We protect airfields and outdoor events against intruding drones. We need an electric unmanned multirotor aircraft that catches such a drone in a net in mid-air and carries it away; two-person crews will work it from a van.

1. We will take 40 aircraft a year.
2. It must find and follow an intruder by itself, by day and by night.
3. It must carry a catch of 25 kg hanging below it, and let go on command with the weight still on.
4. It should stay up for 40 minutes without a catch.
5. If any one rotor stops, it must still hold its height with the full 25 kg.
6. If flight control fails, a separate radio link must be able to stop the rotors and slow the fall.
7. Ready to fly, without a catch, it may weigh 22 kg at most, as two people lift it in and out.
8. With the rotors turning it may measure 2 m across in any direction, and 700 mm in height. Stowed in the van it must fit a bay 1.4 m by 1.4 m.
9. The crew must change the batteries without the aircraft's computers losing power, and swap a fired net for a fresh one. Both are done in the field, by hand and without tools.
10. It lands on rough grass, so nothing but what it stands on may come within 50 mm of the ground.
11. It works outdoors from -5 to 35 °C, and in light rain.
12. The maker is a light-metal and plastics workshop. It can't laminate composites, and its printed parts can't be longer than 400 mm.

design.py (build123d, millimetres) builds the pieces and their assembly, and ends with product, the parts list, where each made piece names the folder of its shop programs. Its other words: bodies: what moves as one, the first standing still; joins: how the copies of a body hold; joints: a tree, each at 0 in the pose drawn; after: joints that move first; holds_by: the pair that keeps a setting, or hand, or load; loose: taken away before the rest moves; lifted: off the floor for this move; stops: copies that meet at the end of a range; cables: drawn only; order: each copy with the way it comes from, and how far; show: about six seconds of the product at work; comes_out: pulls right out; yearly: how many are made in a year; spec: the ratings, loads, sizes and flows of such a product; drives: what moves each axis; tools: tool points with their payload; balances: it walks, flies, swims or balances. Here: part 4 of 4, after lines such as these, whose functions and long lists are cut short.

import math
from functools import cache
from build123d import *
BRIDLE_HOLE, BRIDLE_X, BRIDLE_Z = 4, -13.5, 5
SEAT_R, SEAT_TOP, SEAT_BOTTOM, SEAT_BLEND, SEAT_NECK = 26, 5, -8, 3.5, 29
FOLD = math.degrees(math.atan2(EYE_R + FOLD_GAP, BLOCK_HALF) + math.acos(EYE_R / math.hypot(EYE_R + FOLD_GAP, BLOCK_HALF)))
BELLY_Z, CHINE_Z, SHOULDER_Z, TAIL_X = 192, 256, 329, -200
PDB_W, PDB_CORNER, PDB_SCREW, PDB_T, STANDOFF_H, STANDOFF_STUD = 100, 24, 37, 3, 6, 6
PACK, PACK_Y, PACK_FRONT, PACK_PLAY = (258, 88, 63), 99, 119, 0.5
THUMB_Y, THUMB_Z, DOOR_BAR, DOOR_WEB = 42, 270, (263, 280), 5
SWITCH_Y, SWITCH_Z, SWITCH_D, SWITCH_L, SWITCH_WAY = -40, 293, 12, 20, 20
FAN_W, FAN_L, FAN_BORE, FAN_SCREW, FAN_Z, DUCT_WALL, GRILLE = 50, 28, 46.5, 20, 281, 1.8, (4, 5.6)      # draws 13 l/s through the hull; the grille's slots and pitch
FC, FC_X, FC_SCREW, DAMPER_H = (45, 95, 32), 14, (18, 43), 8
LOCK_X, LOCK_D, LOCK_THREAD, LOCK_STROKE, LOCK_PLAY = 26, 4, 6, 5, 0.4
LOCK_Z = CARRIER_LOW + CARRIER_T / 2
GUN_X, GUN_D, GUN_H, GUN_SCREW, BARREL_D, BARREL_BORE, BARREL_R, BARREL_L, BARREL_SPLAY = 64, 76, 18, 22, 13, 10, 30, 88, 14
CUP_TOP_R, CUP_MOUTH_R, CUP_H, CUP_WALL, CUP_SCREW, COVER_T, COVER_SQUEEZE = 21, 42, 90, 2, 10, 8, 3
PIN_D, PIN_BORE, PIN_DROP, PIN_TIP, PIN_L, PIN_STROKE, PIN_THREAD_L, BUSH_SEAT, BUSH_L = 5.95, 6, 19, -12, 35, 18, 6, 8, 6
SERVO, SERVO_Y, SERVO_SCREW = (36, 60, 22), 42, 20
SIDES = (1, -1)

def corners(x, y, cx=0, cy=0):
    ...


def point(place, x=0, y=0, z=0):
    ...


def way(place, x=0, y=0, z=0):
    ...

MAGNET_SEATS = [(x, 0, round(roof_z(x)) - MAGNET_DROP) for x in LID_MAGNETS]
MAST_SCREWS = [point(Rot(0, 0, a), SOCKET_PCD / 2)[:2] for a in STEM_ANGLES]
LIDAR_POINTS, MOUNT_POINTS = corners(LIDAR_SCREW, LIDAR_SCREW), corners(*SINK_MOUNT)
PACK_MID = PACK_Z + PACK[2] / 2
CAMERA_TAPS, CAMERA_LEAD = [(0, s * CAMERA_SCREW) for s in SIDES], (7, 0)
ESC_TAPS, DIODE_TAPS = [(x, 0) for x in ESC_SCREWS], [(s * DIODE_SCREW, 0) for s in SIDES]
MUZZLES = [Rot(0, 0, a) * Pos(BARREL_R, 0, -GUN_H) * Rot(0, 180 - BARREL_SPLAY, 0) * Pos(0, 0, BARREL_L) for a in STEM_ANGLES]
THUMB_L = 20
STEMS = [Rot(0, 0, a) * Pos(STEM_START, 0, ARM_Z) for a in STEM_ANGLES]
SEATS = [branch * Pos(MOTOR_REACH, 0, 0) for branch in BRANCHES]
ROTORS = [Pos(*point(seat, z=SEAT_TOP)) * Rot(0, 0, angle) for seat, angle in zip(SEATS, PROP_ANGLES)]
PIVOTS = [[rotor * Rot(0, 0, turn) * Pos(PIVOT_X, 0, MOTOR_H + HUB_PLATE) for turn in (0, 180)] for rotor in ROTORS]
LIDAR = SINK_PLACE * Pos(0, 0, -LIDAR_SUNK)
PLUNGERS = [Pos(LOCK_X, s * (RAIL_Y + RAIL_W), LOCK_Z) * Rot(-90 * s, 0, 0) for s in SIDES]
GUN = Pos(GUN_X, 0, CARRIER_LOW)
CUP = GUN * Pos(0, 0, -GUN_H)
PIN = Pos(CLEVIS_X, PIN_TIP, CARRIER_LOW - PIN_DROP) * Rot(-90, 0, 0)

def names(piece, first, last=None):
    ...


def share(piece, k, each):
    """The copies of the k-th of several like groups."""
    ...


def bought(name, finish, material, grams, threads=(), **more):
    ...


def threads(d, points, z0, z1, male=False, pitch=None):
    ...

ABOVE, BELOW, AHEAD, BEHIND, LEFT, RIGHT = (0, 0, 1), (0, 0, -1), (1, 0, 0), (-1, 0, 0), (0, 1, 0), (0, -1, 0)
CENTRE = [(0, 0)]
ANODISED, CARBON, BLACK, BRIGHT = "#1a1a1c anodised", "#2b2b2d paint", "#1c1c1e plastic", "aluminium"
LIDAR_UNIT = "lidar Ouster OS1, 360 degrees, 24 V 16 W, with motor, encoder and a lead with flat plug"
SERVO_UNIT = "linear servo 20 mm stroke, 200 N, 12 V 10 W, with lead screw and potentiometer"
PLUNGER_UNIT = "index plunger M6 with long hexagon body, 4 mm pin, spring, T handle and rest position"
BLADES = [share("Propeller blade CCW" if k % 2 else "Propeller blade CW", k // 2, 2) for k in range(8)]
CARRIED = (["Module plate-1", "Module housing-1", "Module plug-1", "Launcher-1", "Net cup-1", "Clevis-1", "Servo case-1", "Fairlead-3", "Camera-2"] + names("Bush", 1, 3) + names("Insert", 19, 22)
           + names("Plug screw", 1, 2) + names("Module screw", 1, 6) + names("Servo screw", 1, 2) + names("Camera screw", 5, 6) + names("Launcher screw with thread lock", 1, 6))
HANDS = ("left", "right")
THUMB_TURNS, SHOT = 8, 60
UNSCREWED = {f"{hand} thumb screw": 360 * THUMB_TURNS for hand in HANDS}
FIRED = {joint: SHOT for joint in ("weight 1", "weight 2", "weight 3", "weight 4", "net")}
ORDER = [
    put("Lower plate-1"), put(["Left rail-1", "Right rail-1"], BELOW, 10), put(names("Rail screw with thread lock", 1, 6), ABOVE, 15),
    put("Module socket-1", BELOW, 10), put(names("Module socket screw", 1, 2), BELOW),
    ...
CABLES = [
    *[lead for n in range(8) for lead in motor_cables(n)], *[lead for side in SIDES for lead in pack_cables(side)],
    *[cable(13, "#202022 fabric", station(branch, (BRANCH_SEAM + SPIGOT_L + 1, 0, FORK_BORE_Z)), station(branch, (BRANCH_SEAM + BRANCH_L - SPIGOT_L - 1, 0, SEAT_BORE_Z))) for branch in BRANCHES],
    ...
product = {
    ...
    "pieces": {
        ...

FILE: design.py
        "Motor controller": bought("brushless motor controller (ESC) 12S 60 A, with keyed plugs", ANODISED, "aluminium", 55, threads(3, ESC_TAPS, 0, 7)),
        "Diode switch": bought("ideal-diode hot-swap switch 60 V 300 A whose back-to-back MOSFETs conduct both ways once pack and bus match, and which locks as a diode after 1 s of charging current over 10 A, with precharge, enable and current sensor",
                               ANODISED, "aluminium", 75, threads(3, DIODE_TAPS, 0, 7)),
        "Battery pack": bought("semi-solid lithium-polymer battery in a hard case, 12S 44.4 V 14 Ah 620 Wh, 10 C and 22 C at peak, with handle, keyed plug, protection board, fuse and thermistor", "#24407a plastic", "lithium polymer", 2950),
        "Battery socket": bought("keyed blind-mate power socket 2-pole 300 A, with floating contacts", "#e0a800 plastic", "PA6", 60),
        "Computer": bought("computer, NUC board with heat sink and fan, 19 V 65 W", BLACK, "aluminium", 430),
        "Flight controller": bought("flight controller with three inertial units, on its carrier, 5 V 3 W", "#e06a10 plastic", "ABS", 75),
        "Termination receiver": bought("flight termination receiver with its antenna, its own cell, a relay for the stop loop and a parachute output", "grey paint", "aluminium", 45),
        "Fan": bought("axial fan 50 x 50 x 28, 24 V 10 W, with M3 inserts", BLACK, "PBT-GF30", 80, threads(3, corners(FAN_SCREW, FAN_SCREW), 0, 7)),
        "Modem": bought("LTE and wireless LAN modem with its antennas, USB 5 V 5 W", BLACK, "ABS", 45),
        "Radio": bought("control and telemetry radio with its antenna, 5 V 2 W", BLACK, "ABS", 30),
        "RTK receiver": bought("RTK satellite receiver, 5 V 1 W", "#a02020 plastic", "ABS", 35),
        "Camera": bought("colour camera with M12 lens, USB 5 V 1.5 W", ANODISED, "aluminium", 35, threads(3, CAMERA_TAPS, 0, 7)),
        "Parachute": bought("parachute canister 6 m2 with ejector, trigger and its own cell", "#c8501e plastic", "PA6", 900),
        "Lidar base": bought(LIDAR_UNIT, BRIGHT, "aluminium", 170, threads(3, LIDAR_POINTS, 0, 8)),
        "Lidar window": bought(LIDAR_UNIT, "#08080a plastic", "PC", 20), "Lidar turret": bought(LIDAR_UNIT, BLACK, "aluminium", 160), "Lidar cap": bought(LIDAR_UNIT, BRIGHT, "aluminium", 100),
        "RTK antenna": bought("three-band helix RTK antenna", "#3c3c3e plastic", "ASA", 35, threads(2.5, MAST_SCREWS, 0, 6)),
        "GNSS puck": bought("satellite receiver with compass, 5 V 0.5 W", BLACK, "ASA", 33),
        "Leg": bought("carbon tube 18 x 16, cut to length", BLACK, "carbon fibre", 16), "Mast": bought("carbon tube 14 x 12, cut to length", BLACK, "carbon fibre", 13),
        "Foot": bought("rubber ball foot 26 for 18 tube", "black rubber", "rubber EPDM", 7),
        "Launcher": bought("CO2 net launcher with four barrels, 16 g cartridge, safety pin and solenoid valve 12 V 10 W with its driver", "titanium", "titanium", 520,
                           threads(4, corners(GUN_SCREW, GUN_SCREW), 0, -10) + threads(3, [(s * CUP_SCREW, 0) for s in SIDES], -GUN_H, 7 - GUN_H)),
        "Net": bought("polyethylene capture net 3 x 3 m, packed with its tether, steel eye and a tear webbing that holds a snatch to 600 N", "white plastic", "fabric", 150),
        "Net weight": bought("padded net weight with O-ring", "#c8501e rubber", "rubber", 25),
        "Servo case": bought(SERVO_UNIT, BLACK, "aluminium", 80, threads(3, [(0, SERVO[1] / 2 + s * SERVO_SCREW) for s in SIDES], 0, -6)),
        "Servo rod": bought(SERVO_UNIT, "stainless steel", "stainless steel 304", 5, threads(3, CENTRE, 0, 1 - PIN_THREAD_L, True)),
        "Module socket": bought("blind-mate socket 8-pole 12 V 5 A", BLACK, "PA6", 14), "Module plug": bought("blind-mate plug 8-pole 12 V 5 A", BLACK, "PA6", 5),
        "Plunger body": bought(PLUNGER_UNIT, "stainless steel", "stainless steel 303", 5, threads(LOCK_THREAD, CENTRE, 0, -8, True)),
        "Plunger pin": bought(PLUNGER_UNIT, "stainless steel", "stainless steel 303", 6),
        "Thumb screw": bought("knurled thumb screw DIN 464 M5x20 with nylon locking patch", "stainless steel", "stainless steel 303", 18, threads(5, CENTRE, 0, -THUMB_L, True)),
        "Standoff": bought("hexagon stand-off M3 x 6, male and female", "nickel", "brass", 1.2, threads(3, CENTRE, 0, -STANDOFF_STUD, True) + threads(3, CENTRE, STANDOFF_H, 0.6)),
        "Damper": bought("waisted rubber vibration mount 8 x 8, 40 Shore A, M3 male and female", "black rubber", "rubber NR", 1.5, threads(3, CENTRE, 0, -5, True) + threads(3, CENTRE, DAMPER_H, DAMPER_H - 4)),
        "Gel damper": bought("waisted silicone gel vibration mount 8 x 8, 1 N/mm, M3 male and female", "grey rubber", "silicone", 1.5, threads(3, CENTRE, 0, -5, True) + threads(3, CENTRE, DAMPER_H, DAMPER_H - 4)),
        "Arming switch": bought("latching push switch 12 mm, 2-pole, 60 V 1 A", "red plastic", "stainless steel 303", 8, threads(SWITCH_D, CENTRE, 0, -12, True, 0.75)),
        "Switch nut": bought("panel nut M12x0.75", "nickel", "brass", 1, threads(SWITCH_D, CENTRE, 0, 2.5, pitch=0.75)),
        "Bush": bought("plain bush 6 x 8 x 6, PTFE on a bronze back", "bronze", "phosphor bronze", 1),
        "Grommet": bought("push-in rubber grommet 15 for a 20 hole in 3 sheet", "black rubber", "rubber EPDM", 1.5),
        "Lead seal": bought("split sealing grommet for two leads, for a 20 hole in a 3 wall", "black rubber", "rubber EPDM", 2.5),
        "Leg stud with thread lock": {"bought": "ROD M8x20", "finish": "stainless steel"},
        "Clinch nut": {"bought": "CLINCH M5"}, "Magnet": {"bought": "MAGNET 12x3"}, "Dowel": {"bought": "ISO2338 3x6"},
        "Insert": {"bought": "INSERT M3x5"}, "Mast insert": {"bought": "INSERT M2.5x5"},
        "Wave washer": bought("wave spring washer 6.4 x 12 x 0.15, three waves, 0.85 free, 30 N at 0.5", "stainless steel", "stainless spring steel 301", 0.1),
        # The other screws that go into metal, and the servo's rod, get a weak thread lock that their names leave out
        **{name: {"bought": size, "finish": "stainless steel"} for size, group in {
            "ISO7380 M3x6": ("Board screw", "Box screw", "Plug screw", "Damper screw", "Bracket screw with thread lock"), "ISO7380 M3x10": ("Servo screw",), "ISO7380 M5x16": ("Root screw with thread lock",),
            "ISO7380 M3x8": ("Joint screw with thread lock", "Deck screw", "Cap screw", "Pivot screw with thread lock", "Controller screw", "Camera screw", "Socket screw", "Hull screw", "Module socket screw", "Module screw", "Fan screw", "Lidar screw"),
            "ISO7380 M4x12": ("Spacer screw with thread lock", "Rail screw with thread lock", "Launcher screw with thread lock"), "ISO4762 M3x8": ("Motor screw with thread lock", "Hub screw with thread lock"), "ISO10642 M4x16": ("Tray screw",)}.items() for name in group},
        "Mast screw": {"bought": "ISO4762 M2.5x8", "finish": "blackened steel"},
    },
    "bodies": {
        "frame": ["Lower plate-1"],
        **{f"rotor {k + 1}": [f"{piece}-{k + 1}" for piece in ("Motor bell", "Propeller hub", "Hub plate")] + share("Hub screw with thread lock", k, 4) + share("Pivot screw with thread lock", k, 2) + share("Wave washer", k, 2) for k in range(8)},
        **{f"blade {k + 1}{'ab'[n]}": [BLADES[k][n]] for k in range(8) for n in range(2)},
        "lidar turret": ["Lidar turret-1"], "lid": ["Lid-1", "Magnet-3", "Magnet-4"], "door": ["Door-1", "Door pad-1", "Door pad-2"],
        **{f"{hand} {body}": [f"{piece}-{k + 1}"] for k, hand in enumerate(HANDS) for body, piece in (("thumb screw", "Thumb screw"), ("pack", "Battery pack"), ("plunger", "Plunger pin"))},
        **{f"weight {k}": [f"Net weight-{k}"] for k in range(1, 5)}, "net": ["Net-1", "Cup cover-1"],
        "module": CARRIED, "release pin": ["Release pin-1", "Servo rod-1"],
    },
    "joins": [
        *[[f"Stem-{k}", f"Fork-{k}", "weld"] for k in range(1, 5)],      # TIG with 4643 filler, dressed flush; the last windows lie in the softened zone, so the two are heat-treated to T6 as one
        *[[f"{a}-{k}", f"{b}-{k}", "glue"] for k in range(1, 5) for a, b in (("Root block", "Stem"), ("Leg", "Leg plug"), ("Foot", "Leg"))],
        *[[f"Branch-{k + 1}", other, "glue"] for k in range(8) for other in (f"Fork-{k // 2 + 1}", f"Motor seat-{k + 1}")],
        ["Nose cowl-1", "Shell-1", "glue"], ["Chin cowl-1", "Belly-1", "glue"],
        ["Mast-1", "Mast socket-1", "glue"], ["Mast-2", "Mast socket-2", "glue"], ["Mast-2", "Mast socket-3", "glue"], ["Mast-1", "Puck collar-1", "glue"], ["GNSS puck-1", "Puck collar-1", "glue"],
        *[[f"Magnet-{k}", "Shell-1" if k < 3 else "Lid-1", "glue"] for k in range(1, 5)], *[[pad, "Door-1", "glue"] for pad in names("Door pad", 1, 2)],
        # The nuts clinch themselves into the sheet and the knurled inserts are melted in; neither is a plain press fit
        *[[nut, "Tail post-1", "press"] for nut in names("Clinch nut", 1, 2)], *[[pin, "Lidar heat sink-1", "press"] for pin in names("Dowel", 1, 2)],
        *[[insert, host, "press"] for host, spans in (("Shell-1", [(1, 4)]), ("Nose cowl-1", [(5, 6)]), ("Left tray-1", [(7, 10), (15, 16)]), ("Right tray-1", [(11, 14), (17, 18)]), ("Module housing-1", [(19, 22)]),
                                                    ("Camera bracket-1", [(23, 24)]))
          for span in spans for insert in names("Insert", *span)],
        *[[insert, "Shell-1", "press"] for insert in names("Mast insert", 1, 8)],
        *[[bush, "Clevis-1", "press"] for bush in names("Bush", 1, 3)], ["Grommet-1", "Upper plate-1", "snap"], ["Lead seal-1", "Nose cowl-1", "snap"], ["Net-1", "Cup cover-1", "rests"],
        *[[f"Fairlead-{k}", "Deck-1" if k < 3 else "Module housing-1", "glue"] for k in range(1, 4)], ["Hatch gasket-1", "Shell-1", "glue"],
    ],
    "joints": [
        *[{"name": f"rotor {k + 1}", "type": "hinge", "on": "frame", "moves": f"rotor {k + 1}", "at": point(ROTORS[k]), "axis": ABOVE if k % 2 else BELOW} for k in range(8)],
        *[{"name": f"fold {k + 1}{'ab'[n]}", "type": "hinge", "on": f"rotor {k + 1}", "moves": f"blade {k + 1}{'ab'[n]}", "at": point(PIVOTS[k][n]), "axis": ABOVE, "range": [-FOLD, FOLD],
           "holds_by": [f"Wave washer-{2 * k + n + 1}", BLADES[k][n]]} for k in range(8) for n in range(2)],
        {"name": "lidar scan", "type": "hinge", "on": "frame", "moves": "lidar turret", "at": point(LIDAR), "axis": way(LIDAR, z=1)},
        {"name": "parachute lid", "type": "slide", "on": "frame", "moves": "lid", "at": MAGNET_SEATS[0], "axis": ABOVE, "range": [0, 120], "loose": True, "holds_by": ["Magnet-1", "Magnet-3"]},
        *[{"name": f"{hand} thumb screw", "type": "screw", "on": "frame", "moves": f"{hand} thumb screw", "at": (TAIL_X, s * THUMB_Y, THUMB_Z), "axis": BEHIND, "pitch": 0.8, "range": [0, 360 * THUMB_TURNS],
           "comes_out": True} for hand, s in zip(HANDS, SIDES)],
        {"name": "door", "type": "slide", "on": "frame", "moves": "door", "at": (TAIL_X, 0, PACK_MID), "axis": BEHIND, "range": [0, 80], "comes_out": True, "after": UNSCREWED},
        *[{"name": f"{hand} pack", "type": "slide", "on": "frame", "moves": f"{hand} pack", "at": (0, s * PACK_Y, PACK_MID), "axis": BEHIND, "range": [0, 300], "comes_out": True,
           "after": {**UNSCREWED, "door": 80}} for hand, s in zip(HANDS, SIDES)],
        *[{"name": f"{hand} plunger", "type": "slide", "on": "frame", "moves": f"{hand} plunger", "at": point(PLUNGERS[k]), "axis": way(PLUNGERS[k], z=1), "range": [0, LOCK_STROKE],
           "holds_by": [f"Plunger body-{k + 1}", f"Plunger pin-{k + 1}"]} for k, hand in enumerate(HANDS)],
        {"name": "module", "type": "slide", "on": "frame", "moves": "module", "at": (0, 0, LOCK_Z), "axis": AHEAD, "range": [0, 200], "comes_out": True,
         "after": {f"{hand} plunger": LOCK_STROKE for hand in HANDS}},
        *[{"name": f"weight {k + 1}", "type": "slide", "on": "module", "moves": f"weight {k + 1}", "at": point(GUN * muzzle), "axis": way(muzzle, z=1), "range": [0, SHOT], "comes_out": True,
           "holds_by": [f"Net weight-{k + 1}", "Launcher-1"]} for k, muzzle in enumerate(MUZZLES)],
        {"name": "net", "type": "slide", "on": "module", "moves": "net", "at": point(CUP), "axis": BELOW, "range": [0, CUP_H], "comes_out": True, "lifted": True, "holds_by": ["Cup cover-1", "Net cup-1"]},
        {"name": "tether release", "type": "slide", "on": "module", "moves": "release pin", "at": point(PIN), "axis": LEFT, "range": [0, PIN_STROKE]},
    ],
    "stops": [
        *[{"joint": f"fold {k + 1}{'ab'[n]}", "at": s * FOLD, "between": [BLADES[k][n], f"Propeller hub-{k + 1}"]} for k in range(8) for n in range(2) for s in SIDES],
        {"joint": "parachute lid", "at": 0, "between": ["Lid-1", "Shell-1"]}, {"joint": "door", "at": 0, "between": ["Door-1", "Tail post-1"]},
        {"joint": "module", "at": 0, "between": ["Module plate-1", "Left rail-1"]},
        *[{"joint": f"{hand} pack", "at": 0, "between": [f"Battery pack-{k + 1}", f"{hand.title()} tray-1"]} for k, hand in enumerate(HANDS)],
        *[{"joint": f"weight {k}", "at": 0, "between": [f"Net weight-{k}", "Launcher-1"]} for k in range(1, 5)], {"joint": "net", "at": 0, "between": ["Net-1", "Net cup-1"]},
        {"joint": "tether release", "at": PIN_STROKE, "between": ["Servo rod-1", "Servo case-1"]},
    ],
    "drives": [
        *[{"joint": f"rotor {k}", "by": [f"Motor stator-{k}", f"Motor bell-{k}"], "rated": 1.3, "peak": 1.8, "speed": 7500 * 6} for k in range(1, 9)],
        {"joint": "lidar scan", "by": ["Lidar base-1", "Lidar turret-1"], "rated": 0.02, "peak": 0.04, "speed": 20 * 360},
        {"joint": "tether release", "by": ["Servo case-1", "Servo rod-1"], "rated": 200, "peak": 200, "speed": 10},
    ],
    "tools": [{"on": "Release pin-1", "at": point(PIN, z=-PIN_TIP), "payload_kg": 25}],
    "balances": True,
    "cables": CABLES,
    "order": ORDER,
    "show": [
        {"move": {**{f"rotor {k}": 720 for k in range(1, 9)}, "lidar scan": 360}, "seconds": 1.5},
        {"move": {**{f"rotor {k}": 2520 for k in range(1, 9)}, "lidar scan": 1080}, "seconds": 1.5, "steady": True},
        {"move": {**{f"rotor {k}": 3240 for k in range(1, 9)}, "lidar scan": 1320, **FIRED}, "seconds": 0.6, "steady": True},
        {"move": {**{f"rotor {k}": 5400 for k in range(1, 9)}, "lidar scan": 2160, "tether release": PIN_STROKE}, "seconds": 1.8, "steady": True},
        {"move": {**{f"rotor {k}": 5760 for k in range(1, 9)}, "lidar scan": 2520}, "seconds": 0.8},
    ],
    # Loads: full thrust of one motor, the tether's snatch, and one bridle leg's share of the parachute's 2.2 kN opening shock
    "spec": {"size": [None, None, 608], "grams": 20000, "volts": 44.4, "watts": 2600, "run_hours": 0.67, "use": "vehicle, outdoor", "rpm": 4100,
             "loads": [{"on": "Motor seat-1", "newtons": 79, "way": ABOVE, "at": point(SEATS[0], z=SEAT_TOP)}, {"on": "Release pin-1", "newtons": 600, "way": BELOW, "at": point(PIN, z=-PIN_TIP)},
                       {"on": "Root block-1", "newtons": 680, "way": (-0.5, 0, 0.87), "at": point(STEMS[0], BRIDLE_X, 0, BRIDLE_Z)}]},
}
